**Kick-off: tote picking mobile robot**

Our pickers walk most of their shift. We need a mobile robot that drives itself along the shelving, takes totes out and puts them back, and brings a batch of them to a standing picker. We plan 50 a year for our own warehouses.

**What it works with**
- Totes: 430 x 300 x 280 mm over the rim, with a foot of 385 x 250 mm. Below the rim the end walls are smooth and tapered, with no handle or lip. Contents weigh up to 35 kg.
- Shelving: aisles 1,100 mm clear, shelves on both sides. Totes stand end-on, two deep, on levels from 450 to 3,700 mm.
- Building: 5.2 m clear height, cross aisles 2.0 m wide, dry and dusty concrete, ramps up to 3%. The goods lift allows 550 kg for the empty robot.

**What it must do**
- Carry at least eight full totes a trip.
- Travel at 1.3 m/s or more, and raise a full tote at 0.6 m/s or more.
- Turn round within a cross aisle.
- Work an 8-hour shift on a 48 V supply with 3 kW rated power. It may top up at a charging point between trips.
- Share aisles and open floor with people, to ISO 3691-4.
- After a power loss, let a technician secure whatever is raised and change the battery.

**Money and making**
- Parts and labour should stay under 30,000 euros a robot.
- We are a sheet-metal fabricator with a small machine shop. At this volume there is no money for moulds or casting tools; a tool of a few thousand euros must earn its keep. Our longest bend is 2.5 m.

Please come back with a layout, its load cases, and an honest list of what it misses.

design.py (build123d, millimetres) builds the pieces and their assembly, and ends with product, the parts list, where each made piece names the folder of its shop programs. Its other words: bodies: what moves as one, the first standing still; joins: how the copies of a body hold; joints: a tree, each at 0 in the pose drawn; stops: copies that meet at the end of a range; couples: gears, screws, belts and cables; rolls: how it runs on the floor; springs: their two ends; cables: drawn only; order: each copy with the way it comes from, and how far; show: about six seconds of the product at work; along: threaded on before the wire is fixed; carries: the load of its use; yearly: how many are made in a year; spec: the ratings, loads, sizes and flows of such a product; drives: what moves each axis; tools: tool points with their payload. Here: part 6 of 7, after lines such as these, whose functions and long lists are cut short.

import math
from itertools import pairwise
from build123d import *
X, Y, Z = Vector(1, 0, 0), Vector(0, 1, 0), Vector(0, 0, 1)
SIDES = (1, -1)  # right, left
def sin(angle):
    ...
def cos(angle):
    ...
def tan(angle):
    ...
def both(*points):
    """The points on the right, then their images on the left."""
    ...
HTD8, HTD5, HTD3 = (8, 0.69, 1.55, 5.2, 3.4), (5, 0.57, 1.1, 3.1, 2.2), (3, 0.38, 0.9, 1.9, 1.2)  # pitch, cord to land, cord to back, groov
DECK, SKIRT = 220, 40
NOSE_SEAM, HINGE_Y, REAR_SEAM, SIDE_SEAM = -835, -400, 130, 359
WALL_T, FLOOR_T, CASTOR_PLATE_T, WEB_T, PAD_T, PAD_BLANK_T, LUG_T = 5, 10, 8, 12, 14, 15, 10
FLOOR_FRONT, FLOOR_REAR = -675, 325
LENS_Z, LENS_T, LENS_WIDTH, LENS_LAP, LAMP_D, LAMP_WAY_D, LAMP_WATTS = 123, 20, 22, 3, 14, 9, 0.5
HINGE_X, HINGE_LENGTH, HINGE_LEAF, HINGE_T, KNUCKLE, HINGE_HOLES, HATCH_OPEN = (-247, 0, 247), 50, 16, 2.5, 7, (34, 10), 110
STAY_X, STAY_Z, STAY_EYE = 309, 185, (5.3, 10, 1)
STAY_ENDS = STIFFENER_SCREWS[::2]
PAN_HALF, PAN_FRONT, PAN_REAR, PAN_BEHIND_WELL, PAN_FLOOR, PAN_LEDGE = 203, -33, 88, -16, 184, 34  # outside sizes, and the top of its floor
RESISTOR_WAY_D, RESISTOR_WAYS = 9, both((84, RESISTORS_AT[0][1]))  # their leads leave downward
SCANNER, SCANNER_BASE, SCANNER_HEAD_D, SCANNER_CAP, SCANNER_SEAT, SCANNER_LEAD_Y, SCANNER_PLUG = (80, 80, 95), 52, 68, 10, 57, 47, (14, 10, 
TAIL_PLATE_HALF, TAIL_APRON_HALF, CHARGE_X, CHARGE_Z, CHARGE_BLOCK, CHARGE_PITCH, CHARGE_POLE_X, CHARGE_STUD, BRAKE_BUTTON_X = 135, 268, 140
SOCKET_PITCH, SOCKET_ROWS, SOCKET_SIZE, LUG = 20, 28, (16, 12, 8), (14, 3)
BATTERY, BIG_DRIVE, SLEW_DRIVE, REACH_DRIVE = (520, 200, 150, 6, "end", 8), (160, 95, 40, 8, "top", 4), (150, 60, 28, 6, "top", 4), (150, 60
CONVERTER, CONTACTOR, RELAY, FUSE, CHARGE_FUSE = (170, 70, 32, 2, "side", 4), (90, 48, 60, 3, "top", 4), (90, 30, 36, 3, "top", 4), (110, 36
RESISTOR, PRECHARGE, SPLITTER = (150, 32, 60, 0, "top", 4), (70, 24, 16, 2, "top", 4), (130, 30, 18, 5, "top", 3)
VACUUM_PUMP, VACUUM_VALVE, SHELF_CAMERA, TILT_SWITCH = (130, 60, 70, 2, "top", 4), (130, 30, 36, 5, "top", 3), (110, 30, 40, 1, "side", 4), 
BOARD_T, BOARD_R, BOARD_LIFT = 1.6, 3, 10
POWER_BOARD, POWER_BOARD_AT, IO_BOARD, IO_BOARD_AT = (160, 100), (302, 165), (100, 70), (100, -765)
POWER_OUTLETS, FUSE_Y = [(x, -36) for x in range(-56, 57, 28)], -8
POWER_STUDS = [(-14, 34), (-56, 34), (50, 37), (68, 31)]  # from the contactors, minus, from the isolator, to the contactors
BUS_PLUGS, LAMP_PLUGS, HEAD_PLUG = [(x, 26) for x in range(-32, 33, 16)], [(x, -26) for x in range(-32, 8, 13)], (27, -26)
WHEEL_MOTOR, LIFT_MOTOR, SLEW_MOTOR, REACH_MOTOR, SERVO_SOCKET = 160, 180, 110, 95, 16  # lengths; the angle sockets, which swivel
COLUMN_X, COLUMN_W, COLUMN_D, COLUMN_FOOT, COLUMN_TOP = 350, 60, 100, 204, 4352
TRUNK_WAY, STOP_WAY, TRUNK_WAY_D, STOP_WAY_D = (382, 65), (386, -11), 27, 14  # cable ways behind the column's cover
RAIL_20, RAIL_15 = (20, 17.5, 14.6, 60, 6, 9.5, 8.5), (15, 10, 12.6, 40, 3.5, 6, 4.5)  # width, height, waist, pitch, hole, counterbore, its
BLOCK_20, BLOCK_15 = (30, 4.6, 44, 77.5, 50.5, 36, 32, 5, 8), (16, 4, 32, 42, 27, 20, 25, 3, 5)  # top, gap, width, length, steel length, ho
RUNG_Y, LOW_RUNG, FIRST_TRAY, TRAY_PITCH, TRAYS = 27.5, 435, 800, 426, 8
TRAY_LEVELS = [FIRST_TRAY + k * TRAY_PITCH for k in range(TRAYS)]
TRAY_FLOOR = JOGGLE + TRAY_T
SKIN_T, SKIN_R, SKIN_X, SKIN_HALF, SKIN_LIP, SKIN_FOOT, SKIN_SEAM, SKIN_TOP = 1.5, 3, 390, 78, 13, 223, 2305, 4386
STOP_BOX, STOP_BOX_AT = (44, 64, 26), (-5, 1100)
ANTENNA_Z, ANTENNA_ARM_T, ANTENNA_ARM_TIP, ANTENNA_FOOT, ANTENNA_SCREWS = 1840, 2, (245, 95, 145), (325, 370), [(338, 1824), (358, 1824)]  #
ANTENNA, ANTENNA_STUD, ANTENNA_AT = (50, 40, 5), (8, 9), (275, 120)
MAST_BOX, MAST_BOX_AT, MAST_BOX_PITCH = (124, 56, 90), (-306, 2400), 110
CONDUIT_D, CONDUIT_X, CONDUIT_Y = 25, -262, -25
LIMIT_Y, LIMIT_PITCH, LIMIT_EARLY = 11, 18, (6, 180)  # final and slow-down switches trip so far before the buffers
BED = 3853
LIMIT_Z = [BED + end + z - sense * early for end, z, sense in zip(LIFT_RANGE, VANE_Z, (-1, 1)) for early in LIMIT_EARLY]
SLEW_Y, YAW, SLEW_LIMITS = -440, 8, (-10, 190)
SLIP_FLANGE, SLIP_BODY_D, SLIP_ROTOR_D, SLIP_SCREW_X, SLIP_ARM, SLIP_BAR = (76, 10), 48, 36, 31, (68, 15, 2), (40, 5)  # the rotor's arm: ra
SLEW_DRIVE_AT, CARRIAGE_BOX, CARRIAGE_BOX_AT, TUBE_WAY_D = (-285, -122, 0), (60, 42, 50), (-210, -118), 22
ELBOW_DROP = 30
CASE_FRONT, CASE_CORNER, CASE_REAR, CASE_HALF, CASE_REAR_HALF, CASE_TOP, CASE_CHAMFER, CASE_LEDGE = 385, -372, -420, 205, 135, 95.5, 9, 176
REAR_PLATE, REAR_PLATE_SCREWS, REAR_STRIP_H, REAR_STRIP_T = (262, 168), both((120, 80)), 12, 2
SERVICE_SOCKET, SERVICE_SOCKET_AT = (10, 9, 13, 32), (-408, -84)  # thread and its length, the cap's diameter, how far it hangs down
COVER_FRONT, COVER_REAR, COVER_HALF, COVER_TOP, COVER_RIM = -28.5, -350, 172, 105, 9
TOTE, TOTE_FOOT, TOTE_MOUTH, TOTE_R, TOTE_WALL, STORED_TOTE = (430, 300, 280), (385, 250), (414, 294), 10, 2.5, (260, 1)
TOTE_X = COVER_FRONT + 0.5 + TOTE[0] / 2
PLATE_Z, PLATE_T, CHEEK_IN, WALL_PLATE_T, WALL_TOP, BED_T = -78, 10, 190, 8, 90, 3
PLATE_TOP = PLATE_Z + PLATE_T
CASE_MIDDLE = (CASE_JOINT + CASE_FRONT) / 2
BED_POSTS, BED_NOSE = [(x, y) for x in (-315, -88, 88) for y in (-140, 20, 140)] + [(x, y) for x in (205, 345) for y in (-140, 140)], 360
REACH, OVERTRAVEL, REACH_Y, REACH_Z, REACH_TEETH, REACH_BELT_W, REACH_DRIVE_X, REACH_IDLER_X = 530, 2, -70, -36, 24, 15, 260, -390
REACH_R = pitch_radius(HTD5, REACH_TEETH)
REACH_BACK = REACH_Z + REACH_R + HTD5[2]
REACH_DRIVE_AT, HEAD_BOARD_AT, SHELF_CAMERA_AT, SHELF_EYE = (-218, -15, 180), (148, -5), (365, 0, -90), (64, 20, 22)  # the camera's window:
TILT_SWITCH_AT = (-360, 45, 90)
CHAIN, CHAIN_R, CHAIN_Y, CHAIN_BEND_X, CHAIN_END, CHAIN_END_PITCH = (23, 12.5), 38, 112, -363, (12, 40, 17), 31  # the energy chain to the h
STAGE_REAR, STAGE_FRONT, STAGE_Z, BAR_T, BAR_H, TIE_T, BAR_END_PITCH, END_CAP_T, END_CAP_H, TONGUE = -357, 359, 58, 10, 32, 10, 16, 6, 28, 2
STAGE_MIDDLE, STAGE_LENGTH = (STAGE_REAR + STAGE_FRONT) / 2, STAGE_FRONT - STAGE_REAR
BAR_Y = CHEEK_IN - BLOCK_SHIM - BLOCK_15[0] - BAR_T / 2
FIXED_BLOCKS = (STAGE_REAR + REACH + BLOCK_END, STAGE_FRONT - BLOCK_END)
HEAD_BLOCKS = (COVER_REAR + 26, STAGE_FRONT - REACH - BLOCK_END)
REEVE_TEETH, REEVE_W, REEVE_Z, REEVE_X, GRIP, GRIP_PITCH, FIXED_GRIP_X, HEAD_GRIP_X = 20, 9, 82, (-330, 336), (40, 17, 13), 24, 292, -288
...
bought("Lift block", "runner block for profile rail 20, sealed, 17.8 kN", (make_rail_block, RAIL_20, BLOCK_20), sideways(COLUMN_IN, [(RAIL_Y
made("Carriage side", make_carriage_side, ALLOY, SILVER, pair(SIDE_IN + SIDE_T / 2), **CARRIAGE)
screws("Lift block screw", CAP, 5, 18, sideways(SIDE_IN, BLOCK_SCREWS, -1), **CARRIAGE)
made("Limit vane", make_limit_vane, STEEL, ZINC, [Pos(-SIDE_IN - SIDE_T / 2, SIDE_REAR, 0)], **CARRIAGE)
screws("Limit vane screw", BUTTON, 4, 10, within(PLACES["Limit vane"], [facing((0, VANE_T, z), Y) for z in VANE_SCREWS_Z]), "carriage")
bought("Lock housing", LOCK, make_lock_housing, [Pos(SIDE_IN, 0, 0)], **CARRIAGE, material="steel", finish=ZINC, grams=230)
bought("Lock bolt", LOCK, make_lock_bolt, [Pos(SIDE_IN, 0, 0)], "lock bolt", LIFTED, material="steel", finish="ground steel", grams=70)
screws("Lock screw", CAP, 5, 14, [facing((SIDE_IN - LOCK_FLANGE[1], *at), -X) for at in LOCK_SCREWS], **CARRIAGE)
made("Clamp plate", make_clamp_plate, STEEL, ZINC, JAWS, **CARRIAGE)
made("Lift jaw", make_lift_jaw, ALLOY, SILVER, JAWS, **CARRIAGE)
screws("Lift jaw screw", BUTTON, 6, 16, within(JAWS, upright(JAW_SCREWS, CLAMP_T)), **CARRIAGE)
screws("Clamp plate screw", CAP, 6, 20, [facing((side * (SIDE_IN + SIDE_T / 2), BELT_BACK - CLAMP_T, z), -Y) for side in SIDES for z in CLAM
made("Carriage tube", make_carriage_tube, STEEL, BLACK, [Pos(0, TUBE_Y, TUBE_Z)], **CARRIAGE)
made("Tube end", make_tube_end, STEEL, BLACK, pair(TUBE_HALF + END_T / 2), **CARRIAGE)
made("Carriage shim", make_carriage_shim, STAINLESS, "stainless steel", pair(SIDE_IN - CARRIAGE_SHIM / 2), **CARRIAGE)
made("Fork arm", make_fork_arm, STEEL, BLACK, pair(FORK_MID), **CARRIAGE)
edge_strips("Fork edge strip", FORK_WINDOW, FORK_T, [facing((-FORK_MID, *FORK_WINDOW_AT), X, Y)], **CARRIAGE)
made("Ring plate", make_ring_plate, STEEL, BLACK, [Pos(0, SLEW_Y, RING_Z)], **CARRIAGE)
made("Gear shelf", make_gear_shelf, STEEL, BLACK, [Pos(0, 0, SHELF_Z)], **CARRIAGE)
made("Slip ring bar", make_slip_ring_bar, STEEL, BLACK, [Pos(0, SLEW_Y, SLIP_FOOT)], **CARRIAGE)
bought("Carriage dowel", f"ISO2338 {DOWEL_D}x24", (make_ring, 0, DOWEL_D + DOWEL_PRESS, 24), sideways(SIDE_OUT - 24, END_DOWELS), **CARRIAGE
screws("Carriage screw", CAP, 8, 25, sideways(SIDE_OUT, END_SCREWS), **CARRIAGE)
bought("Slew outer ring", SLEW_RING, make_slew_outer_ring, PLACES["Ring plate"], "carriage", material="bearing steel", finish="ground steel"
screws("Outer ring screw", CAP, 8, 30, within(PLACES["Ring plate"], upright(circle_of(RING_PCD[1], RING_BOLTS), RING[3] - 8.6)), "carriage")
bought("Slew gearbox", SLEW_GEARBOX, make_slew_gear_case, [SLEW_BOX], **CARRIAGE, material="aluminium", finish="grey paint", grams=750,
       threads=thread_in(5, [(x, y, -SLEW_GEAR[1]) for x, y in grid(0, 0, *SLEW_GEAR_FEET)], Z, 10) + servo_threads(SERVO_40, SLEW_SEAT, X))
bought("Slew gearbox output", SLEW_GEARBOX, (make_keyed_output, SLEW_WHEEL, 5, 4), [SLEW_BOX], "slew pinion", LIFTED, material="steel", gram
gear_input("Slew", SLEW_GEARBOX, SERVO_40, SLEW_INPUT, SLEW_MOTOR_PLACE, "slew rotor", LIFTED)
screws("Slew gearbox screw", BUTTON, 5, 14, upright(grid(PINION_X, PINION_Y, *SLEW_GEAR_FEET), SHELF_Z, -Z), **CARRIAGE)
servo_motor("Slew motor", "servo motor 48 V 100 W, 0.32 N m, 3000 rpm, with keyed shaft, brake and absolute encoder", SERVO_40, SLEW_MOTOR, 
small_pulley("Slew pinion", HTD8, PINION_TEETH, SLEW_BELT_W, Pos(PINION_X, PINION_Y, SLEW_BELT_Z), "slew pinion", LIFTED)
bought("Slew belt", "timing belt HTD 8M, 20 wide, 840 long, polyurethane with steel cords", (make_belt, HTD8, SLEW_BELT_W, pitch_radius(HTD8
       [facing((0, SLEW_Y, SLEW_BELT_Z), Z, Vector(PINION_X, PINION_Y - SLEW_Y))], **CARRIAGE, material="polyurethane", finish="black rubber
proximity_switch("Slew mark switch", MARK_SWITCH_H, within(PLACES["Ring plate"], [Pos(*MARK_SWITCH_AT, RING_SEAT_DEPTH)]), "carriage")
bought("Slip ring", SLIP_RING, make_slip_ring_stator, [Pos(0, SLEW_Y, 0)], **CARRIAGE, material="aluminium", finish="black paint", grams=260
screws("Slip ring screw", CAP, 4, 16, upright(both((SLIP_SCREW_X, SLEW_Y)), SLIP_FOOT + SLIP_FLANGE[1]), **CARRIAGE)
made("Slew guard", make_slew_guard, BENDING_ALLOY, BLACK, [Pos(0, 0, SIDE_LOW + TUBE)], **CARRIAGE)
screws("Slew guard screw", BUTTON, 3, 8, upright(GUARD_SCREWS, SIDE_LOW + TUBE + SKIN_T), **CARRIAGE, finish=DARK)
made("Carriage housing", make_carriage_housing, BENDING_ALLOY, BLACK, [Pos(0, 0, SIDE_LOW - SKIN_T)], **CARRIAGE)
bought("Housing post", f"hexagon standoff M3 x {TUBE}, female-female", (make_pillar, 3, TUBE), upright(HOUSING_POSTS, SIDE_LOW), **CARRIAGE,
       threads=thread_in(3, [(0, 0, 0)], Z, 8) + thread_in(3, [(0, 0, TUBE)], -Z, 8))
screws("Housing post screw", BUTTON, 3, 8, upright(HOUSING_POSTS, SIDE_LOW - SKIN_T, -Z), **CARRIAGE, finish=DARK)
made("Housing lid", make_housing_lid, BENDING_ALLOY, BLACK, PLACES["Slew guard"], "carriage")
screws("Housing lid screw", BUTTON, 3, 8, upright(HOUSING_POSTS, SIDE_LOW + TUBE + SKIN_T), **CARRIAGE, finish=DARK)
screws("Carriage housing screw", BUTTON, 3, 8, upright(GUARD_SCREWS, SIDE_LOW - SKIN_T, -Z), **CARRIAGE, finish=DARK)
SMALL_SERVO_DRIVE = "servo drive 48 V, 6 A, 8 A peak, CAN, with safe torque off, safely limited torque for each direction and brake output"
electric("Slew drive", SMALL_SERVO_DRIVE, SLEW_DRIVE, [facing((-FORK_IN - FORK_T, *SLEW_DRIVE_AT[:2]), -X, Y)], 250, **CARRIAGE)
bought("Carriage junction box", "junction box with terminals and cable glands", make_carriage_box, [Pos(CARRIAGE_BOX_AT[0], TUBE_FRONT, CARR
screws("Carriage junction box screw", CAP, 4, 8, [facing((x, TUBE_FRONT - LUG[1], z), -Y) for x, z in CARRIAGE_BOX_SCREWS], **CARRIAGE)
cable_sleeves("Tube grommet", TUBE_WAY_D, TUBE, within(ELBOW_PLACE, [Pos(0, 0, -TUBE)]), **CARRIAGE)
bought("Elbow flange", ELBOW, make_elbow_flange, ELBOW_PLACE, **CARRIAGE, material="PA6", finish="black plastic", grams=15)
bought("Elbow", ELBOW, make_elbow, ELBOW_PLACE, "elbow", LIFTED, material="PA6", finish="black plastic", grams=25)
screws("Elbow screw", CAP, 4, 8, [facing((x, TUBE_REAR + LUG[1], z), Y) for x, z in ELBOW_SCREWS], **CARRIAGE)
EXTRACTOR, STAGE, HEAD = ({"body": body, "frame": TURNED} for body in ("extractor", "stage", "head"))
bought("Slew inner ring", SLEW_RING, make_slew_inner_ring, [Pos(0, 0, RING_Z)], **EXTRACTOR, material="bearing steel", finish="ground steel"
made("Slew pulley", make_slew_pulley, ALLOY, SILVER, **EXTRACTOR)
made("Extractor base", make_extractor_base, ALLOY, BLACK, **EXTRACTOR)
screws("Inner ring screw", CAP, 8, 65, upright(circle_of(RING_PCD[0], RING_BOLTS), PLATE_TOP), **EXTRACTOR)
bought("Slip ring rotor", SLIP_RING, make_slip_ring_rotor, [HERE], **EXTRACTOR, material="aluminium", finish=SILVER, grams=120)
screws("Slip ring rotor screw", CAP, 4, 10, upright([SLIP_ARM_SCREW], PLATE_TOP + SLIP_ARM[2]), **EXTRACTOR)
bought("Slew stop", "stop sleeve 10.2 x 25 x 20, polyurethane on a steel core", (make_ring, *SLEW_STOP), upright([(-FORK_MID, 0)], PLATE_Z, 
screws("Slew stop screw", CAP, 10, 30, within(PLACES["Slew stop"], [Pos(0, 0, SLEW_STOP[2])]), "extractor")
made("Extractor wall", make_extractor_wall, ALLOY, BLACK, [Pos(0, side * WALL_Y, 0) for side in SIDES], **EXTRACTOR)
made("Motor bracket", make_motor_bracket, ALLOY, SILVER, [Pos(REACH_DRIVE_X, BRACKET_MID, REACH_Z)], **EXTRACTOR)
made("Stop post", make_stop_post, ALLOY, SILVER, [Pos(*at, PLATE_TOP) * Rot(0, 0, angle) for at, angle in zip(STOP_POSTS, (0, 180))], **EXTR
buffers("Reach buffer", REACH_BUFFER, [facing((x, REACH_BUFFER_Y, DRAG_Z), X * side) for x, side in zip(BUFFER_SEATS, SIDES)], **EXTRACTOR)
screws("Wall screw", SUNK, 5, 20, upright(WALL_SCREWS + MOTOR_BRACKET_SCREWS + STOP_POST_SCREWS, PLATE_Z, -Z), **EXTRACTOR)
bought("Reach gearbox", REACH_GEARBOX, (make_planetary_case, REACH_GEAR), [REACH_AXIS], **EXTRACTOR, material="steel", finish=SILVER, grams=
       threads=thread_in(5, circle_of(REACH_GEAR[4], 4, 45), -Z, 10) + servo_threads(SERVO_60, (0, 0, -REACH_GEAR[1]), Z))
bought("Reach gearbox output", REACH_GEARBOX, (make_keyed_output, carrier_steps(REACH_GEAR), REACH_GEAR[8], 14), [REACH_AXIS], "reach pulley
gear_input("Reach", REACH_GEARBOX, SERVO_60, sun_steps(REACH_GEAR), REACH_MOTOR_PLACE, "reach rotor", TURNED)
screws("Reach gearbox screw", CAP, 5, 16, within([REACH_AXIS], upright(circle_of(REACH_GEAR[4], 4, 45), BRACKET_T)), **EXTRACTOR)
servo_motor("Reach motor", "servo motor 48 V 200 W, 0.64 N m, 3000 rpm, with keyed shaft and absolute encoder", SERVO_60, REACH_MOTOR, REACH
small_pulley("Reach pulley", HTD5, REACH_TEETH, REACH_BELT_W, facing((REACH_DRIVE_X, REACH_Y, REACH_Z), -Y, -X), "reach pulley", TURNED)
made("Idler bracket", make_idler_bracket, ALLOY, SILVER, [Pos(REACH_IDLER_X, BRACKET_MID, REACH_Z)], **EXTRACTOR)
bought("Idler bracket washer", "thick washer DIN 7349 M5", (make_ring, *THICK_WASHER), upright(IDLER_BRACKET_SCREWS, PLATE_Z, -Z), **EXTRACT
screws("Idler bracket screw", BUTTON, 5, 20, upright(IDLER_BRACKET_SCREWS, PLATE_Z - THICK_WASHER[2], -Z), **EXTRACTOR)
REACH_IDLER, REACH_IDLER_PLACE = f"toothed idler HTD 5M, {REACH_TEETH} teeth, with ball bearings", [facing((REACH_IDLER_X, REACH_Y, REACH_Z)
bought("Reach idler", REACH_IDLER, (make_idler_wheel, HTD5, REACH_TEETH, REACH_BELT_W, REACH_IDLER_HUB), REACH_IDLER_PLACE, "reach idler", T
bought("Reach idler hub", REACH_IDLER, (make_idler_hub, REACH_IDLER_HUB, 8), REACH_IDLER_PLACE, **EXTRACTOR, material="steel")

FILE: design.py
screws("Reach idler screw", CAP, 8, 35, within(REACH_IDLER_PLACE, [Pos(0, 0, REACH_IDLER_HUB[0][2])]), **EXTRACTOR)
bought("Reach belt", "timing belt HTD 5M, 15 wide, 1420 long, steel cords", (make_belt, HTD5, REACH_BELT_W, REACH_R, REACH_R, REACH_DRIVE_X - REACH_IDLER_X), REACH_IDLER_PLACE, **EXTRACTOR, material="polyurethane", finish="black rubber", flexible=True)
electric("Reach drive", SMALL_SERVO_DRIVE, REACH_DRIVE, standing([REACH_DRIVE_AT], PLATE_TOP), 250, **EXTRACTOR)
electric("Tilt switch", "safety tilt switch 24 V 1 W, two outputs, with zeroing input", TILT_SWITCH, standing([TILT_SWITCH_AT], PLATE_TOP), 90, **EXTRACTOR, finish="yellow plastic")
electric("Shelf camera", "depth and code camera 24 V 5 W with light, CAN", SHELF_CAMERA, standing([SHELF_CAMERA_AT], PLATE_TOP), 180, **EXTRACTOR, finish="black paint", shape=make_shelf_camera)
for name, at, way, thickness, length, owner in (("Fixed chain end", CHAIN_ENDS[0], Z, CHAIN_END[2], 25, EXTRACTOR), ("Head chain end", CHAIN_ENDS[1], -X, CHAIN_END[0], 20, HEAD)):
    bought(name, f"{name.lower()} bracket for energy chain {CHAIN[0]} x {CHAIN[1]}, R{CHAIN_R}", (make_chain_end, way), [Pos(at)], **owner, material="PA6", finish="black plastic")
    screws(f"{name} screw", CAP, 3, length, [facing(Vector(at.X, y, at.Z) + way * (thickness / 2), way) for y in CHAIN_SCREWS_Y], **owner)
circuit_board("Extractor board", make_extractor_board, IO_BOARD, HEAD_BOARD_AT, PLATE_TOP, **EXTRACTOR)
standoffs("Bed post", 3, -BED_T - PLATE_TOP, BED_POSTS, PLATE_TOP, **EXTRACTOR)
made("Bed", make_bed, BENDING_ALLOY, BLACK, **EXTRACTOR)
screws("Bed screw", SUNK, 3, 8, upright(BED_POSTS, 0), **EXTRACTOR, finish=DARK)
made("Side panel", make_side_panel, BENDING_ALLOY, BLACK, [Pos(CASE_MIDDLE, 0, 0) * Rot(0, 0, angle) for angle in (0, 180)], **EXTRACTOR)
screws("Side panel screw", BUTTON, 4, 10, upright(CASE_SCREWS, CASE_BOTTOM, -Z), **EXTRACTOR, finish=DARK)
made("Rear panel", make_rear_panel, BENDING_ALLOY, BLACK, [Pos(0, 0, CASE_TOP)], **EXTRACTOR)
made("Front panel", make_front_panel, BENDING_ALLOY, BLACK, [Pos(CASE_FRONT, 0, 0)], **EXTRACTOR)
screws("Front panel screw", BUTTON, 4, 10, [facing((CASE_FRONT, y, z), X) for y, z in END_PANEL_SCREWS + CHEEK_SCREWS], **EXTRACTOR, finish=DARK)
made("Rear plate", make_rear_plate, BENDING_ALLOY, "#4f7388 paint", [Pos(CASE_REAR, 0, 0)], **EXTRACTOR)
screws("Rear plate screw", BUTTON, 4, 10, [facing((CASE_REAR - SKIN_T, y, z), -X) for y, z in REAR_PLATE_SCREWS], **EXTRACTOR, finish=ZINC)
lock_nuts("Rear plate nut", 4, [facing((CASE_REAR + SKIN_T, y, z), X) for y, z in REAR_PLATE_SCREWS], **EXTRACTOR)
made("Rear strip", make_rear_strip, STAINLESS, "stainless steel", [Pos(CASE_REAR - SKIN_T, 0, 0)], **EXTRACTOR)
screws("Rear strip screw", BUTTON, 4, 16, [facing((CASE_REAR - SKIN_T - REAR_STRIP_T, y, z), -X) for y, z in END_PANEL_SCREWS], **EXTRACTOR, finish=ZINC)
bought("Service socket", "panel socket, four poles, with M10 shank and screw cap", make_service_socket, upright([SERVICE_SOCKET_AT], PLATE_Z, -Z), **EXTRACTOR, material="brass", finish="chrome", grams=22,
       threads=thread_in(SERVICE_SOCKET[0], [(0, 0, 0)], -Z, SERVICE_SOCKET[1], True))


def along_bars(y, xs, sense):
    """Places on both sides, their x along the extractor and their z across it."""
    return [facing((x, side * y, STAGE_Z), Y * side * sense, X) for side in SIDES for x in xs]


SMALL_RAIL, SMALL_BLOCK = f"miniature profile rail 15, {STAGE_LENGTH} long", "runner block for miniature profile rail 15, 4.6 kN"
made("Stage bar", make_stage_bar, ALLOY, BLACK, [Pos(0, side * BAR_Y, 0) for side in SIDES], **STAGE)

for name, sense, blocks, owner in (("Outer", 1, FIXED_BLOCKS, EXTRACTOR), ("Inner", -1, HEAD_BLOCKS, HEAD)):
    rails = along_bars(BAR_Y + sense * BAR_T / 2, [STAGE_MIDDLE], sense)
    bought(f"{name} rail", SMALL_RAIL, (make_rail, RAIL_15, STAGE_LENGTH), rails, **STAGE, material="bearing steel", finish="ground steel", grams=755)
    screws(f"{name} rail screw", CAP, 3, 10, within(rails, upright([(x, 0) for x in rail_holes(RAIL_15, STAGE_LENGTH)], RAIL_15[1] - RAIL_15[6])), **STAGE)
    bought(f"{name} block", SMALL_BLOCK, (make_rail_block, RAIL_15, BLOCK_15), along_bars(BAR_Y + sense * BAR_T / 2, blocks, sense), **owner, material="bearing steel", finish="ground steel", grams=59, threads=block_threads(BLOCK_15))
    made(f"{name} shim", make_block_shim, STAINLESS, "stainless steel", within(PLACES[f"{name} block"], [Pos(0, 0, BLOCK_15[0])]), owner["body"])
screws("Outer block screw", CAP, 3, 12, crosswise(CHEEK_IN + WALL_PLATE_T, block_holes(FIXED_BLOCKS)), **EXTRACTOR)
screws("Inner block screw", CAP, 3, 10, crosswise(HEAD_IN, block_holes(HEAD_BLOCKS), -1), **HEAD)
made("Stage tie", make_stage_tie, ALLOY, BLACK, [Pos(STAGE_REAR, 0, 0)], **STAGE)
screws("Stage tie screw", CAP, 4, 20, [facing((STAGE_REAR - TIE_T, side * BAR_Y, z), -X) for side in SIDES for z in BAR_END_SCREWS], **STAGE)
screws("Tongue screw", CAP, 4, 20, [facing((STAGE_REAR - TIE_T, y, DRAG_Z), -X) for y in TONGUE_SCREWS], **STAGE)
made("Stage cap", make_stage_cap, ALLOY, BLACK, [Pos(STAGE_FRONT, side * BAR_Y, STAGE_Z) for side in SIDES], **STAGE)
screws("Stage cap screw", BUTTON, 4, 16, [facing((STAGE_FRONT + END_CAP_T, side * BAR_Y, z), X) for side in SIDES for z in BAR_END_SCREWS], **STAGE, finish=DARK)
DRAG_PLACE = [Pos(DRAG_X, REACH_Y, REACH_BACK)]
made("Drag block", make_drag_block, ALLOY, SILVER, DRAG_PLACE, **STAGE)
made("Reach jaw", make_reach_jaw, ALLOY, SILVER, DRAG_PLACE, **STAGE)
screws("Reach jaw screw", BUTTON, 4, 16, within(DRAG_PLACE, upright(DRAG_SCREWS, DRAG_T)), **STAGE)
REEVE_IDLER, REEVES = f"toothed idler HTD 3M, {REEVE_TEETH} teeth, with ball bearings on an eccentric hub", [Pos(x, side * BAR_Y, REEVE_Z) for side in SIDES for x in REEVE_X]
REEVE_BODIES = [f"{hand} {end} reeving idler" for hand in HANDS[::-1] for end in ("rear", "front")]
bought("Reeving idler", REEVE_IDLER, (make_idler_wheel, HTD3, REEVE_TEETH, REEVE_W, REEVE_IDLER_HUB), REEVES, REEVE_BODIES, TURNED, material="aluminium", finish=SILVER)
bought("Reeving idler hub", REEVE_IDLER, (make_idler_hub, REEVE_IDLER_HUB, 4, REEVE_THROW), REEVES, **STAGE, material="steel")
screws("Reeving idler screw", BUTTON, 4, 25, within(REEVES, [Pos(0, REEVE_THROW, REEVE_IDLER_HUB[0][2])]), **STAGE)
bought("Reeving belt", "timing belt HTD 3M, 9 wide, 1392 long, steel cords", (make_belt, HTD3, REEVE_W, REEVE_R, REEVE_R, REEVE_X[1] - REEVE_X[0]), REEVES[::2], **STAGE, material="polyurethane", finish="black rubber", flexible=True)
for name, x, y, sense, plate, owner in (("Fixed grip", FIXED_GRIP_X, CHEEK_IN, -1, WALL_PLATE_T, EXTRACTOR), ("Head grip", HEAD_GRIP_X, HEAD_OUT, 1, HEAD_SIDE_T, HEAD)):
    grips = [Pos(x, side * y, REEVE_Z) * Rot(0, 0, 90 - 90 * side * sense) for side in SIDES]
    made(name, make_belt_grip, "PA12", "black plastic", grips, **owner)
    bought(f"{name} insert", "INSERT M3x6", (make_ring, 3, 4, 6, -6), within(grips, [facing(hole, -Y) for hole in both((GRIP_PITCH / 2, 0, 0))]), **owner)
    screws(f"{name} screw", CAP, 3, plate + 6, within(grips, [facing(hole, -Y) for hole in both((GRIP_PITCH / 2, -plate, 0))]), **owner)

made("Head side", make_head_side, ALLOY, BLACK, [Pos(0, side * (HEAD_IN + HEAD_SIDE_T / 2), 0) for side in SIDES], **HEAD)
made("Head face", make_head_face, ALLOY, YELLOW, [Pos(FACE, 0, 0)], **HEAD)
made("Head back", make_head_back, ALLOY, BLACK, [Pos(HEAD_BACK, 0, 0)], **HEAD)
screws("Head side screw", BUTTON, 4, 16, crosswise(HEAD_OUT, HEAD_SCREWS), **HEAD)
made("Head cover", make_head_cover, BENDING_ALLOY, YELLOW, [Pos(0, 0, COVER_TOP)], **HEAD)
screws("Head cover screw", BUTTON, 4, 10, [facing((x, y, z), way) for x, way in ((COVER_FRONT, X), (COVER_REAR, -X)) for y, z in COVER_SCREWS], **HEAD)
bought("Suction cup", f"bellows suction cup {CUP_D}, nitrile rubber, on a stem M{CUP_STEM[0]} with hose barb", make_suction_cup, [facing((FACE, y, z), X) for y, z in CUPS], **HEAD, material="nitrile rubber", finish="black rubber", grams=55,
       threads=thread_in(CUP_STEM[0], [(0, 0, 0)], -Z, CUP_STEM[1], True))
bought("Cup nut", f"ISO4035 M{CUP_STEM[0]}", (make_nut, CUP_STEM[0], 5), [facing((FACE - FACE_T, y, z), -X) for y, z in CUPS], **HEAD)
electric("Vacuum pump", "diaphragm vacuum pump 24 V 25 W, 12 l/min, with filter", VACUUM_PUMP, [facing((HEAD_BACK + FACE_T, *PUMP_AT), X, Y)], 550, **HEAD)
electric("Vacuum valve", "vacuum valve block 24 V 3 W with non-return valve, vent and vacuum switch", VACUUM_VALVE, [facing((HEAD_BACK + FACE_T, *VALVE_AT), X, Y)], 160, **HEAD, finish=SILVER)
for name, what, (y, z), depth in (("Tote camera", "code camera 24 V 3 W with light", EYES[0], 36), ("Tote sensor", "laser distance sensor 24 V", EYES[1], 24)):
    bought(name, what, (make_head_sensor, depth), [facing((FACE - FACE_T, y, z), X)], **HEAD, material="aluminium", finish="black paint", grams=60, threads=thread_in(3, [(0, side * EYE_PITCH / 2, 0) for side in SIDES], -Z, 6))
screws("Sensor screw", CAP, 3, 14, [facing((FACE, y, z), X) for y, z in EYE_SCREWS], **HEAD)
electric("Head terminal box", "terminal box with five keyed sockets and a CAN end resistor", SPLITTER, [facing((SPLITTER_AT[0], HEAD_IN, SPLITTER_AT[1]), -Y, X)], 60, **HEAD, finish="black plastic")

TOTE_FACTS = {"material": "PP", "finish": "#f2a90f plastic", "grams": 1300, "prop": True}
bought("Tote", "storage tote 430 x 300 x 280", make_tote, [Pos(TOTE_X, 0, 0)], "tote", TURNED, **TOTE_FACTS)
bought("Stored tote", "storage tote 430 x 300 x 280", make_tote, [Pos(0, STORED_TOTE[0], TRAY_LEVELS[STORED_TOTE[1]] + TRAY_FLOOR) * Rot(0, 0, 90)], **TOTE_FACTS)


# ================================================================ cables
# They are tied to adhesive mounts every 200 and beside each plug; those ties and the plugs are not drawn
OWNER = {copy: body for body, members in BODIES.items() for copy in members}
RED_WIRE, BLACK_WIRE, MOTOR_LEAD, SIGNAL_LEAD, NETWORK_LEAD, SAFETY_LEAD, HOSE = (f"{colour} rubber" for colour in ("red", "black", "orange", "grey", "green", "yellow", "blue"))


def passage(point, way, body="frame"):
    """A point that a cable runs through, in the coordinates of its body, with the way that it runs there."""
    return body, Vector(point), Vector(way)


def frame_of(body):
    return {"carriage": LIFTED, "extractor": TURNED, "stage": TURNED, "head": TURNED}.get(body, HERE)


def terminal(copy, point, way):
    """Where a lead leaves a piece."""
    place = Plane(frame_of(OWNER[copy]).inverse() * place_of(copy))
    return passage(place.from_local_coords(Vector(point)), place.from_local_coords(Vector(way)) - place.origin, OWNER[copy])


def plug(copy, k, way=X):
    """A socket of an electric unit, or of a servo, whose sockets are turned this way."""
    name = copy.rsplit("-", 1)[0]
    if name in UNITS:
        return terminal(copy, *unit_sockets(UNITS[name])[k])
    return terminal(copy, servo_sockets(*SHAPES[name][1:])[k] + way * (SERVO_SOCKET / 2), way)


def on_board(copy, at):
    return terminal(copy, (*at, BOARD_T), Z)


def bend_radius(diameter):
    return 3 * diameter + 1.5


def cable(diameter, finish, *route):
    """The route names terminals and passages, and between each two the moves: to a coordinate or, without a number, to that of the next; commas join a slanted move."""
    corners = [(route[0][0], frame_of(route[0][0]), route[0][1])]
    for (body, point, _), moves, (next_body, goal, _) in zip(route[::2], route[1::2], route[2::2]):
        point = list(point)
        for move in moves.split()[:-1]:
            for word in move.split(","):
                axis = "xyz".index(word[0])
                point[axis] = float(word[1:] or list(goal)[axis])
            corners.append((body, frame_of(body), Vector(point)))
        corners.append((next_body, frame_of(next_body), goal))
    bodies, points = [body for body, _, _ in corners], [(frame * Pos(point)).position for _, frame, point in corners]
    ways, radius = [(b - a).normalized() for a, b in pairwise(points)], bend_radius(diameter)
    through = [[bodies[0], triple(points[0]), triple(ways[0])]]
    for body, corner, (into, out) in zip(bodies[1:], points[1:], pairwise(ways)):
        back = radius * tan(into.get_angle(out) / 2)
        through += [[body, triple(corner + way * far), triple(way)] for way, far in ((into, -back), (out, back))[:2 if back > 0.1 else 1]]
    return {"d": diameter, "finish": finish, "through": [*through, [bodies[-1], triple(points[-1]), triple(ways[-1])]]}


def contacts_of(copy, way, side=0):
    """The terminals behind an operator: below, or in its side."""
    width, depth = SHAPES[copy.rsplit("-", 1)[0]][1:]
    return terminal(copy, (side * width / 3, 0, -depth) if way == -Z else way * 19 + Z * (12 - depth), way)


def charge_stud(k):
    return terminal("Charging contacts-1", (SIDES[k] * CHARGE_POLE_X, 0, -CHARGE_STUD[1]), -Z)


def resistor_lead(k):
    return passage((*RESISTOR_WAYS[k], PAN_FLOOR), -Z)


def lidar_lead(k):
    return terminal(f"Lidar-{k + 1}", (0, 0, 0), -Z)


def scanner_lead(k):
    """Supply, two safety outputs and the inputs that choose the field."""
    return terminal(f"Safety scanner-{k + 1}", (0, SCANNER_LEAD_Y, SCANNER_PLUG[2]), Z)


def cup_barb(k):
    return terminal(f"Suction cup-{k + 1}", (0, 0, -sum(CUP_STEM[1:])), -Z)


def lamp_lead(k):
    return passage((*LAMP_WAYS[k], LENS_Z + LENS_T), Z)


def stop_box_lead(k):
    return passage((SIDES[k] * (SKIN_X + 9), STOP_WAY[1], STOP_BOX_AT[1] + 3), X * -SIDES[k])


def head_sensor_lead(name):
    return terminal(f"{name}-1", (0, 0, -SHAPES[name][1]), -Z)


def up_the_mast(x, y):
    return passage((x, y, DECK), Z)


def trunk(across, along):
    """Up behind the left cover, and over into the junction box from below."""
    x, y, bottom = across - TRUNK_WAY[0], along + TRUNK_WAY[1], MAST_BOX_AT[1] - MAST_BOX[2] / 2
    return up_the_mast(x, y), f"z{bottom - 150} x,z{bottom - 40} z", passage((x + 52, y, bottom), -Z)


def out_of_the_nose(k):
    """From a bus plug of the base board through the bulkhead, and along the front of the battery, one lead above the other."""
    y, z = FLOOR_FRONT + WALL_T + 7, 168 + 7 * k
    return on_board("Base board-1", BUS_PLUGS[k]), "z198 y-712 y-688,z y x", passage((160, y, z), X)


def from_carriage_box(x):
    return terminal("Carriage junction box-1", (x, CARRIAGE_BOX[1], SLEW_DRIVE_AT[1] - CARRIAGE_BOX_AT[1]), Y)


def beside_stud(k):
    """A thin lead that shares a stud of the first contactor."""
    mouth, _ = unit_sockets(CONTACTOR)[k]
    return terminal("Contactor-1", mouth + Vector(0, SOCKET_SIZE[1] / 2, -SOCKET_SIZE[2] / 2), Y)


def limit_lead(k):
    return terminal(f"Limit switch-{k + 1}", (-LIMIT_PITCH / 2 - 5, 0, 14), -X)


def hatch_stay(x, y):
    """A wire rope that hangs in a loop beside the battery, and comes taut as the hatch reaches its stop."""
    diameter, rim, hinge = 2, STAY_EYE[1] / 2, Vector(x, HINGE_Y, DECK + KNUCKLE / 2)
    lower, upper = Vector(x, FLOOR_FRONT + WALL_T + 1.5, STAY_Z - rim), Vector(x, y + rim + 0.5, STIFFENER_UNDER - STAY_EYE[2])
    length = (hinge + (upper - hinge).rotate(Axis.X, -HATCH_OPEN) - lower).length
    low = (lower.Z + upper.Z + upper.Y - lower.Y - (4 - math.pi) * bend_radius(diameter) - length) / 2
    return cable(diameter, "stainless steel", passage(lower, -Z), f"z{low} y z", passage(upper, Z, "hatch"))


def under_the_ring():
    """The slip ring's one lead dips under the slewing ring, and comes up beside the slew motor."""
    way, low = Vector(-cos(45), sin(45)), SLIP_FOOT - 5.5
    outlet = terminal("Slip ring-1", way * (SLIP_FLANGE[0] / 2) + Z * (SLIP_FOOT + SLIP_FLANGE[1] / 2), way)
    return outlet, f"x-32,y{SLEW_Y + 32} x-57,y{SLEW_Y + 57},z{low} x,y{SLEW_Y + 110} y-295 y-255,z y", passage((-110, -235, CARRIAGE_BOX_AT[1] + 2), Y, "carriage")


def from_slip_ring(way):
    return terminal("Slip ring rotor-1", way * (SLIP_ROTOR_D / 2) + Z * (PLATE_TOP + 16), way)


def conduit():
    """It hangs in a U from the middle of the mast, always below the extractor. Over the lift's last 340 the U sinks into its well, and the elbow swings out sideways;
    on the buffers the U has a radius of 83, and its underside is 103 above the floor, 15 clear of the well's bottom."""
    low, radius = 1815, 111
    gland, top = Vector(CONDUIT_X, COLUMN_D / 2, MAST_BOX_AT[1]), Vector(CARRIAGE_BOX_AT[0], CONDUIT_Y, BED + CARRIAGE_BOX_AT[1] - ELBOW_DROP)
    fixed = [(gland, -Y), ((CONDUIT_X, CONDUIT_Y, gland.Z - 3 * CONDUIT_D), -Z), ((CONDUIT_X, CONDUIT_Y, low + radius), -Z), ((CONDUIT_X + radius, CONDUIT_Y, low), X), ((CONDUIT_X + 2 * radius, CONDUIT_Y, low + radius), Z)]
    return {"d": CONDUIT_D, "finish": BLACK_WIRE, "through": [["frame", triple(point), triple(way)] for point, way in fixed] + [["elbow", triple(top - Z * far), triple(Z)] for far in (60, 0)]}


def energy_chain():
    """Its lower run lies on the extractor's base and its upper run follows the head, so its bend travels with the stage. It is drawn round"""
    fixed, moving = (end - X * (CHAIN_END[0] / 2) for end in CHAIN_ENDS)
    middle = Vector(CHAIN_BEND_X, CHAIN_Y, CHAIN_LOW + CHAIN_R)
    route = [("extractor", fixed, -ALONG), ("stage", middle - Z * CHAIN_R, -ALONG), ("stage", middle - X * CHAIN_R, Z), ("stage", middle + Z * CHAIN_R, ALONG), ("head", moving, ALONG)]
    return {"d": CHAIN[1], "finish": "black plastic", "through": [[body, triple((TURNED * Pos(point)).position), triple(way)] for body, point, way in route]}


# Supply rails
#   48 V standby: battery, 42 Ah, main fuse 100 A beside it, isolator, in 16 mm2; 10 A fuse on the power board to the converter.
#   Charging, 40 A: two single cores of 10 mm2 and a 50 A fuse beside the battery, whose protection board keeps the contacts dead until a charger answers.
#   48 V drives: from the isolator through two contactors in series, 80 A, to the power board; 30 A fuses and 4 mm2 for each wheel drive and the lift drive, 20 A for the mast.
#     Contactor 2 closes first; the precharge relay then puts the resistor across contactor 1 for two seconds. Every stop opens all three.
#   24 V, 10 A: from the converter to the base board, whose fused plugs feed computer, safety controller, network switch and mast. It stays on in a stop,
#     and feeds the drives' logic and the brakes: in the base through the safety controller's leads, on the carriage through the bus leads.
#   Two CAN lines, each with a resistor at both ends: computer, lift drive, wheel drives, battery; and computer, base board, mast, slew drive, slip ring, extractor board,
#     energy chain, head terminal box. Reach drive and shelf camera hang on stubs under 0.5 m. The leads to safety controller and network switch have no bus pair.
# Motors, each with a power lead that also feeds its brake, and an encoder lead
#   wheels, 750 W, 19 A, held to 50 A, 2.5 mm2: base drives 1 and 2; lift, 1000 W, 25 A, held to 60 A, 4 mm2: base drive 3; the braking resistors hang on drives 3 and 2
#   slew, 100 W, 3 A, held to 4.5 A: slew drive, fed through conduit and carriage junction box; reach, 200 W, 6 A, held to 6.4 A, and inward at the trays to 8 A: reach drive, fed on through the slip ring
#   vacuum pump, 24 V 1 A, and vacuum valve, 0.1 A: transistors on the extractor board, through the energy chain and the head's terminal box; the vacuum switch answers by the same lead
# Stop circuit: four stop buttons with two contacts each, the two outputs of each safety scanner and the lift's four switches are wired to the safety controller.
#   Its two-channel outputs go by the yellow leads to the safe torque off of all five drives, and to their brakes, which close whatever the drive rail does; two more hold the contactors.
#   Lift, slew and reach stop at once; the wheels are first ramped down at 0.9 m/s2. If the power fails, the tyres give 2.5 m/s2 at most, and the trays hold the totes up to 3.5.
#   The two safety scanners sweep 130 above the floor, 185 deg at the nose and 158 at the tail: they see a leg, a pallet or a lying person. In an aisle a flank is only reached through a field,
#     and a stop holds until it is reset; on open floor only the lidars watch the flanks. The field reaches 2 m ahead at 1.5 m/s, enough for a dusty floor that gives only 0.7 m/s2; down a ramp it reaches 3 m at 1.3 m/s.
#     They stop every axis when a person comes near: lift, reach and reeving belts run open. The tilt switch lies in the reach drive's own torque-off input, and is zeroed at the service socket.
#   While the vane covers a slow-down switch, from 180 before the buffer, the lift may run toward that end at 100 mm/s only; from 700 it stops in 115, and from 100 within 2 of touching the buffer behind the final switch.
#   The two push buttons start and reset. The brake button, while it is held, frees the wheels' brakes with the torque off, so that the robot can be pushed.
# Sensors: the two lidars, which have no safety rating, and the floor camera on the network switch, which feeds them; the slew mark switch on the slew drive, which checks the encoder against it at every tray;
#   on the bus the shelf camera, which sees shelf edge, code and free slot or tray from under a carried tote, and tote camera and tote sensor in the head; four corner lamps on the base board.
STOP_LEAD_X, LIMIT_LEAD = SKIN_X - 5, limit_lead(0)[1]
DIP_BACK, DIP_FORWARD = "y-135 z72 y45", "y45 z72 y-135"  # on the left, leads cross the mast's bay under the conduit's well
CABLES = [
    # 48 V
    cable(8, RED_WIRE, plug("Battery-1", 4), "x z", plug("Main fuse-1", 0)),
    cable(8, RED_WIRE, plug("Main fuse-1", 1), "z189 x228 y z117 x z", contacts_of("Isolator contacts-1", -Z, -1)),
    cable(8, RED_WIRE, contacts_of("Isolator contacts-1", -Z, 1), "z117 y144 x y z", on_board("Power board-1", POWER_STUDS[2])),
    cable(8, RED_WIRE, on_board("Power board-1", POWER_STUDS[3]), "z165 x288 y x z", plug("Contactor-2", 2)),
    cable(8, RED_WIRE, plug("Contactor-2", 0), "z156 y186 x y z", plug("Contactor-1", 2)),
    cable(8, RED_WIRE, plug("Contactor-1", 0), "z156 x216 y306 x y z", on_board("Power board-1", POWER_STUDS[0])),
    cable(3, RED_WIRE, plug("Precharge resistor-1", 0), "z138 y270 x258 y z x", beside_stud(0)),
    cable(3, RED_WIRE, plug("Precharge resistor-1", 1), "z117 x z", plug("Precharge relay-1", 0)),
    cable(3, RED_WIRE, plug("Precharge relay-1", 2), "z x252 y x", beside_stud(2)),
    cable(8, BLACK_WIRE, plug("Battery-1", 5), "x300 z117 x240 z171 y138 x180 z99 y x z", on_board("Power board-1", POWER_STUDS[1])),
    cable(7, RED_WIRE, charge_stud(0), "y500 y420,z126 y312 x216 z189 y x z", plug("Charge fuse-1", 0)),
    cable(7, RED_WIRE, plug("Charge fuse-1", 1), "z x", plug("Battery-1", 1)),
    cable(7, BLACK_WIRE, charge_stud(1), "y500 y420,z126 y300 x210 z y-462 x300 y x", plug("Battery-1", 3)),
    cable(10, BLACK_WIRE, on_board("Power board-1", POWER_OUTLETS[0]), "z141 y222 x y z", plug("Base drive-3", 3)),
    cable(10, BLACK_WIRE, on_board("Power board-1", POWER_OUTLETS[1]), "z159 y198 x114 y x z", plug("Base drive-2", 3)),
    cable(10, BLACK_WIRE, on_board("Power board-1", POWER_OUTLETS[2]), "z159 x y z", plug("Base drive-1", 3)),
    cable(9, BLACK_WIRE, on_board("Power board-1", POWER_OUTLETS[3]), "z210 x z150 y z", *trunk(0, -6)),
    cable(6, BLACK_WIRE, on_board("Power board-1", POWER_OUTLETS[4]), "z y171 x231 y-444 z111 y-663 x-69 z x y", plug("Converter-1", 1)),
    cable(12, MOTOR_LEAD, plug("Base drive-1", 4), "z153 x70,y-250 y", plug("Wheel motor-1", 0, Y)),
    cable(12, MOTOR_LEAD, plug("Base drive-2", 7), "z153 x-70,y-250 y", plug("Wheel motor-2", 0, -Y)),
    cable(13, MOTOR_LEAD, plug("Base drive-3", 4), "z173 x40,y200 x", plug("Lift motor-1", 0, -Y)),
    cable(5, NETWORK_LEAD, plug("Base drive-1", 0), "z x y", passage((35, -262, 149), Y), "y", plug("Wheel motor-1", 1, Y)),
    cable(5, NETWORK_LEAD, plug("Base drive-2", 0), "z y-378 x y", passage((-35, -262, 149), Y), "y", plug("Wheel motor-2", 1, -Y)),
    cable(5, NETWORK_LEAD, plug("Base drive-3", 5), "z138 y z x", plug("Lift motor-1", 1, -Y)),
    cable(5, SIGNAL_LEAD, plug("Base drive-3", 0), "z162 x,y120 y z", resistor_lead(0)),
    cable(5, SIGNAL_LEAD, plug("Base drive-2", 4), "z192 y-135 z72 y x z", resistor_lead(1)),
    # 24 V, CAN and Ethernet
    cable(6, SIGNAL_LEAD, plug("Converter-1", 0), "y-697 x-50 x-5,z200 x y z", on_board("Base board-1", BUS_PLUGS[0])),
    cable(5, SIGNAL_LEAD, *out_of_the_nose(1), f"x216 z138 y-438 x-99 z177 {DIP_BACK} z177 y z141 x z", plug("Computer-1", 0)),
    cable(5, SIGNAL_LEAD, *out_of_the_nose(2), "x222 y-606 z135 y-438 z171 y102 x y z", plug("Safety controller-1", 0)),
    cable(5, SIGNAL_LEAD, *out_of_the_nose(3), f"x180 y-714 x-330 y-438 x-216 {DIP_BACK} z189 y z117 x z", plug("Network switch-1", 0)),
    cable(6, SIGNAL_LEAD, *out_of_the_nose(4), f"x228 z120 y-444 x-240 z162 {DIP_BACK} z162 y114 z204 x z162 y z", *trunk(-2, 5)),
    cable(5, SIGNAL_LEAD, plug("Computer-1", 2), "z168 x y z", plug("Base drive-3", 1)),
    cable(5, SIGNAL_LEAD, plug("Base drive-3", 2), "z156 y z", plug("Base drive-1", 6)),
    cable(5, SIGNAL_LEAD, plug("Base drive-1", 1), "z168 x z", plug("Base drive-2", 2)),
    cable(5, SIGNAL_LEAD, plug("Base drive-2", 1), "z141 y-420 x318 y z x", plug("Battery-1", 2)),
    cable(5, NETWORK_LEAD, plug("Network switch-1", 1), "z144 y144 x y z", plug("Computer-1", 1)),
    cable(5, NETWORK_LEAD, plug("Network switch-1", 2), f"z156 x-117 {DIP_FORWARD} z171 y x z", plug("Floor camera-1", 0)),
    cable(5, NETWORK_LEAD, plug("Network switch-1", 3), f"z180 x-210 {DIP_FORWARD} z180 y-444 x-330 y-942 x-60 y x z", lidar_lead(0)),
    cable(5, NETWORK_LEAD, plug("Network switch-1", 4), "z195 x-78 y x z", lidar_lead(1)),
    cable(5, NETWORK_LEAD, plug("Network switch-1", 5), "z147 y306 x y z", plug("Safety controller-1", 6)),
    cable(5, BLACK_WIRE, plug("Computer-1", 3), "z171 y108 z207 x z162 y z", up_the_mast(TRUNK_WAY[0], TRUNK_WAY[1] + 5), f"z{ANTENNA_Z - 32} x350 x305,y x z", terminal("Antenna-1", (0, 0, -ANTENNA_STUD[1]), -Z)),
    cable(3, SIGNAL_LEAD, on_board("Base board-1", LAMP_PLUGS[3]), "z198 y x z", lamp_lead(0)),
    cable(3, SIGNAL_LEAD, on_board("Base board-1", LAMP_PLUGS[0]), "z198 y x z", lamp_lead(1)),
    cable(3, SIGNAL_LEAD, on_board("Base board-1", LAMP_PLUGS[2]), "z198 y-660 x69 z162 x216 y120 x375 z186 y x z", lamp_lead(2)),
    cable(3, SIGNAL_LEAD, on_board("Base board-1", LAMP_PLUGS[1]), "z198 x-177 y-660 z162 x-336 y-69 x-375 y315 z186 y x z", lamp_lead(3)),
    # the stop circuit: its inputs
    cable(4, SAFETY_LEAD, plug("Safety controller-1", 1), "z144 x-264 y120 z216 x240 z y-456 x330 y-834 x y", contacts_of("Stop button contacts-1", Y)),
    cable(4, SAFETY_LEAD, plug("Safety controller-1", 13), "z150 y312 z x162 y354 x y", contacts_of("Stop button contacts-2", -Y)),
    cable(4, SAFETY_LEAD, plug("Safety controller-1", 2), "z186 x198 y108 z156 x y z", up_the_mast(STOP_LEAD_X, STOP_WAY[1]), "z x", stop_box_lead(0)),
    cable(4, SAFETY_LEAD, plug("Safety controller-1", 15), "z147 x-330 y42 x z180 y z", up_the_mast(-STOP_LEAD_X, STOP_WAY[1]), "z x", stop_box_lead(1)),
    cable(4, SAFETY_LEAD, plug("Safety controller-1", 10), f"z198 x-228 {DIP_FORWARD} z198 y-450 x-330 y-915 x-75 x-37,y,z183 x z", scanner_lead(0)),
    cable(4, SAFETY_LEAD, plug("Safety controller-1", 20), "z174 x-78 y480 x-50,y,z180 x z", scanner_lead(1)),
    cable(4, SIGNAL_LEAD, plug("Safety controller-1", 12), "z174 x z144 y z", contacts_of("Push button contacts-1", -Z)),
    cable(4, SIGNAL_LEAD, plug("Safety controller-1", 11), "z144 x-48 y x z", contacts_of("Push button contacts-2", -Z)),
    cable(4, SIGNAL_LEAD, plug("Safety controller-1", 19), "z144 x-402 y288 z x y", contacts_of("Brake button contacts-1", -Z)),
    cable(3, BLACK_WIRE, plug("Safety controller-1", 7), "z186 x-246 y z210 x z", passage((LIMIT_LEAD.X, LIMIT_LEAD.Y, DECK + 20), Z), "z", limit_lead(0)),
    cable(3, BLACK_WIRE, plug("Safety controller-1", 8), "z141 x-312 z186 x-234 y z210 x z", passage((LIMIT_LEAD.X, RUNG_Y, DECK + 20), Z), f"z290 y57 z{LIMIT_Z[1] - 30} y z", limit_lead(1)),
    cable(4, BLACK_WIRE, plug("Safety controller-1", 14), "z147 y z118 x-336 z168 x z", *trunk(7, 2)),
    *[cable(3, BLACK_WIRE, limit_lead(k), f"z{LIMIT_Z[k] - 35} y x{-TRUNK_WAY[0]} z x", passage((MAST_BOX_AT[0] - MAST_BOX[0] / 2, y, MAST_BOX_AT[1] + 20), X)) for k, y in ((2, 66), (3, 59))],
    # and its outputs: contactors, precharge relay, and torque off and brake of each drive
    cable(4, SAFETY_LEAD, plug("Safety controller-1", 5), "z144 x-54 y300 x204 y x z", plug("Contactor-1", 1)),
    cable(4, SAFETY_LEAD, plug("Safety controller-1", 4), "z144 y z207 x z", plug("Contactor-2", 1)),

    cable(4, SAFETY_LEAD, plug("Safety controller-1", 18), "z153 y270 x y z", plug("Precharge relay-1", 1)),
    cable(5, SAFETY_LEAD, plug("Safety controller-1", 9), "z192 x126 y126 z156 y x z", plug("Base drive-1", 7)),
    cable(5, SAFETY_LEAD, plug("Safety controller-1", 17), f"z156 y102 x {DIP_FORWARD} z156 y z", plug("Base drive-2", 5)),
    cable(5, SAFETY_LEAD, plug("Safety controller-1", 3), "z186 y252 x z126 y z", plug("Base drive-3", 7)),
    cable(4, SAFETY_LEAD, plug("Safety controller-1", 16), "z147 y144 x-339 z118 y z165 x z", *trunk(4.5, 6.5)),
    # the carriage
    conduit(),
    cable(14, BLACK_WIRE, terminal("Elbow flange-1", (0, 0, 0), -Z), "y", terminal("Carriage junction box-1", (0, 0, 0), -Y)),
    cable(9, BLACK_WIRE, *under_the_ring(), "y-152 x", terminal("Carriage junction box-1", (-CARRIAGE_BOX[0] / 2, 32, 2), -X)),
    cable(6, BLACK_WIRE, from_carriage_box(3), "y x", plug("Slew drive-1", 3)),
    cable(5, SIGNAL_LEAD, from_carriage_box(13), "y x", plug("Slew drive-1", 2)),
    cable(4, SAFETY_LEAD, from_carriage_box(23), "y x", plug("Slew drive-1", 1)),
    cable(6, MOTOR_LEAD, plug("Slew drive-1", 4), "x-203 y-174 x-175 x-145,z x y", plug("Slew motor-1", 0)),
    cable(5, NETWORK_LEAD, plug("Slew drive-1", 5), "x-193 y-186 x-170 x-140,z x y", plug("Slew motor-1", 1)),
    cable(3, BLACK_WIRE, plug("Slew drive-1", 0), "x-195 y-435 x-57,y x", terminal("Slew mark switch-1", (-LIMIT_PITCH / 2 - 5, 0, 10), -X)),
    # the extractor
    cable(6, BLACK_WIRE, from_slip_ring(-X), "x-126 z-9 x y60 z y", plug("Reach drive-1", 0)),
    cable(4, SAFETY_LEAD, from_slip_ring(Y), "y66 z-21 x z y", plug("Reach drive-1", 1)),
    cable(4, SAFETY_LEAD, plug("Tilt switch-1", 1), "x y", plug("Reach drive-1", 5)),
    cable(3, SIGNAL_LEAD, terminal("Service socket-1", (0, 0, -SERVICE_SOCKET[1]), -Z), "z-10 y x-322 z x", plug("Tilt switch-1", 0)),
    cable(5, SIGNAL_LEAD, from_slip_ring(X), "x81 y57 x z-15 y z", on_board("Extractor board-1", BUS_PLUGS[0])),
    cable(7, MOTOR_LEAD, plug("Reach drive-1", 2), "y x70 x130,z x", plug("Reach motor-1", 0)),
    cable(5, NETWORK_LEAD, plug("Reach drive-1", 3), "y87 x70 x130,z x160 x195,y x", plug("Reach motor-1", 1)),
    cable(4, SIGNAL_LEAD, on_board("Extractor board-1", BUS_PLUGS[3]), "z-15 y63 x z y", plug("Reach drive-1", 4)),
    cable(4, SIGNAL_LEAD, on_board("Extractor board-1", BUS_PLUGS[4]), "z-18 y147 z x312 y x", plug("Shelf camera-1", 0)),
    cable(5, BLACK_WIRE, on_board("Extractor board-1", HEAD_PLUG), "z-21 x210 z y x", terminal("Fixed chain end-1", (CHAIN_END[0] / 2, 0, 0), X)),
    energy_chain(),
    # the head, and its hoses
    cable(5, BLACK_WIRE, terminal("Head chain end-1", (CHAIN_END[0] / 2, 0, 0), X), "x-225 z60 x y75 z y", plug("Head terminal box-1", 0)),
    cable(4, SIGNAL_LEAD, plug("Head terminal box-1", 1), "y75 x-270 y z x", plug("Vacuum valve-1", 4)),
    cable(4, MOTOR_LEAD, plug("Head terminal box-1", 2), "y z72 x-237 z x", plug("Vacuum pump-1", 0)),
    cable(4, SIGNAL_LEAD, plug("Head terminal box-1", 3), "y z x", head_sensor_lead("Tote camera")),
    cable(4, SIGNAL_LEAD, plug("Head terminal box-1", 4), "y z x", head_sensor_lead("Tote sensor")),
    cable(6, HOSE, plug("Vacuum pump-1", 1), "x-228 z99 y z x", plug("Vacuum valve-1", 0)),
    cable(6, HOSE, plug("Vacuum valve-1", 1), "x-96 z99 y z x", cup_barb(0)),
    cable(6, HOSE, plug("Vacuum valve-1", 2), "x-87 z99 y z x", cup_barb(1)),
    cable(6, HOSE, plug("Vacuum valve-1", 3), "x-192 z99 y132 z y x", cup_barb(2)),
    *[hatch_stay(*end) for end in STAY_ENDS],
]


# ================================================================ order of assembly
def named(names, *share):
    return [copy for name in names.split(", ") for copy in copies(name, *share)]


def put(names, way=None, travel=250, share=()):
    step = {"put": [names] if names.startswith("@") else named(names, *share)}
    return [step if way is None else {**step, "from": triple(way), "travel": travel}]


def led(names, *moves, share=()):
    """Put in along several straight moves, given from its place outward."""
    return [{**put(names, share=share)[0], "path": [triple(move) for move in moves]}]


def axial(names, travel=None, share=(), sense=1, then=None):
    """Each copy comes along its own axis, as a screw does; then is its way there from outside, where that isn't straight."""
    steps = []
    for name in names.split(", "):
        ways = {}
        for copy in copies(name, *share):
            ways.setdefault(tuple(triple(Plane(place_of(copy)).z_dir * sense)), []).append(copy)
        far = travel or LENGTHS[name] + 8
        steps += [{"put": alike, "path": [triple(Vector(way) * far), triple(then)]} if then else {"put": alike, "from": list(way), "travel": far} for way, alike in ways.items()]
    return steps


def from_sides(names, travel, way=X):
    return [step for k, side in enumerate(SIDES) for step in put(names, way * side, travel, (k, 2))]


def aside(name, *steps):
    return [{"group": name, "steps": [step for some in steps for step in some]}]


def threaded(name):
    return [{"put": copies(name), "in_place": "threaded"}]


def screwed_on(names, way=Z, travel=250):
    return [step for name in names.split(", ") for step in put(name, way, travel) + axial(f"{name} screw")]


def board_on(name):
    return axial(f"{name} standoff") + screwed_on(name, Z, 80)
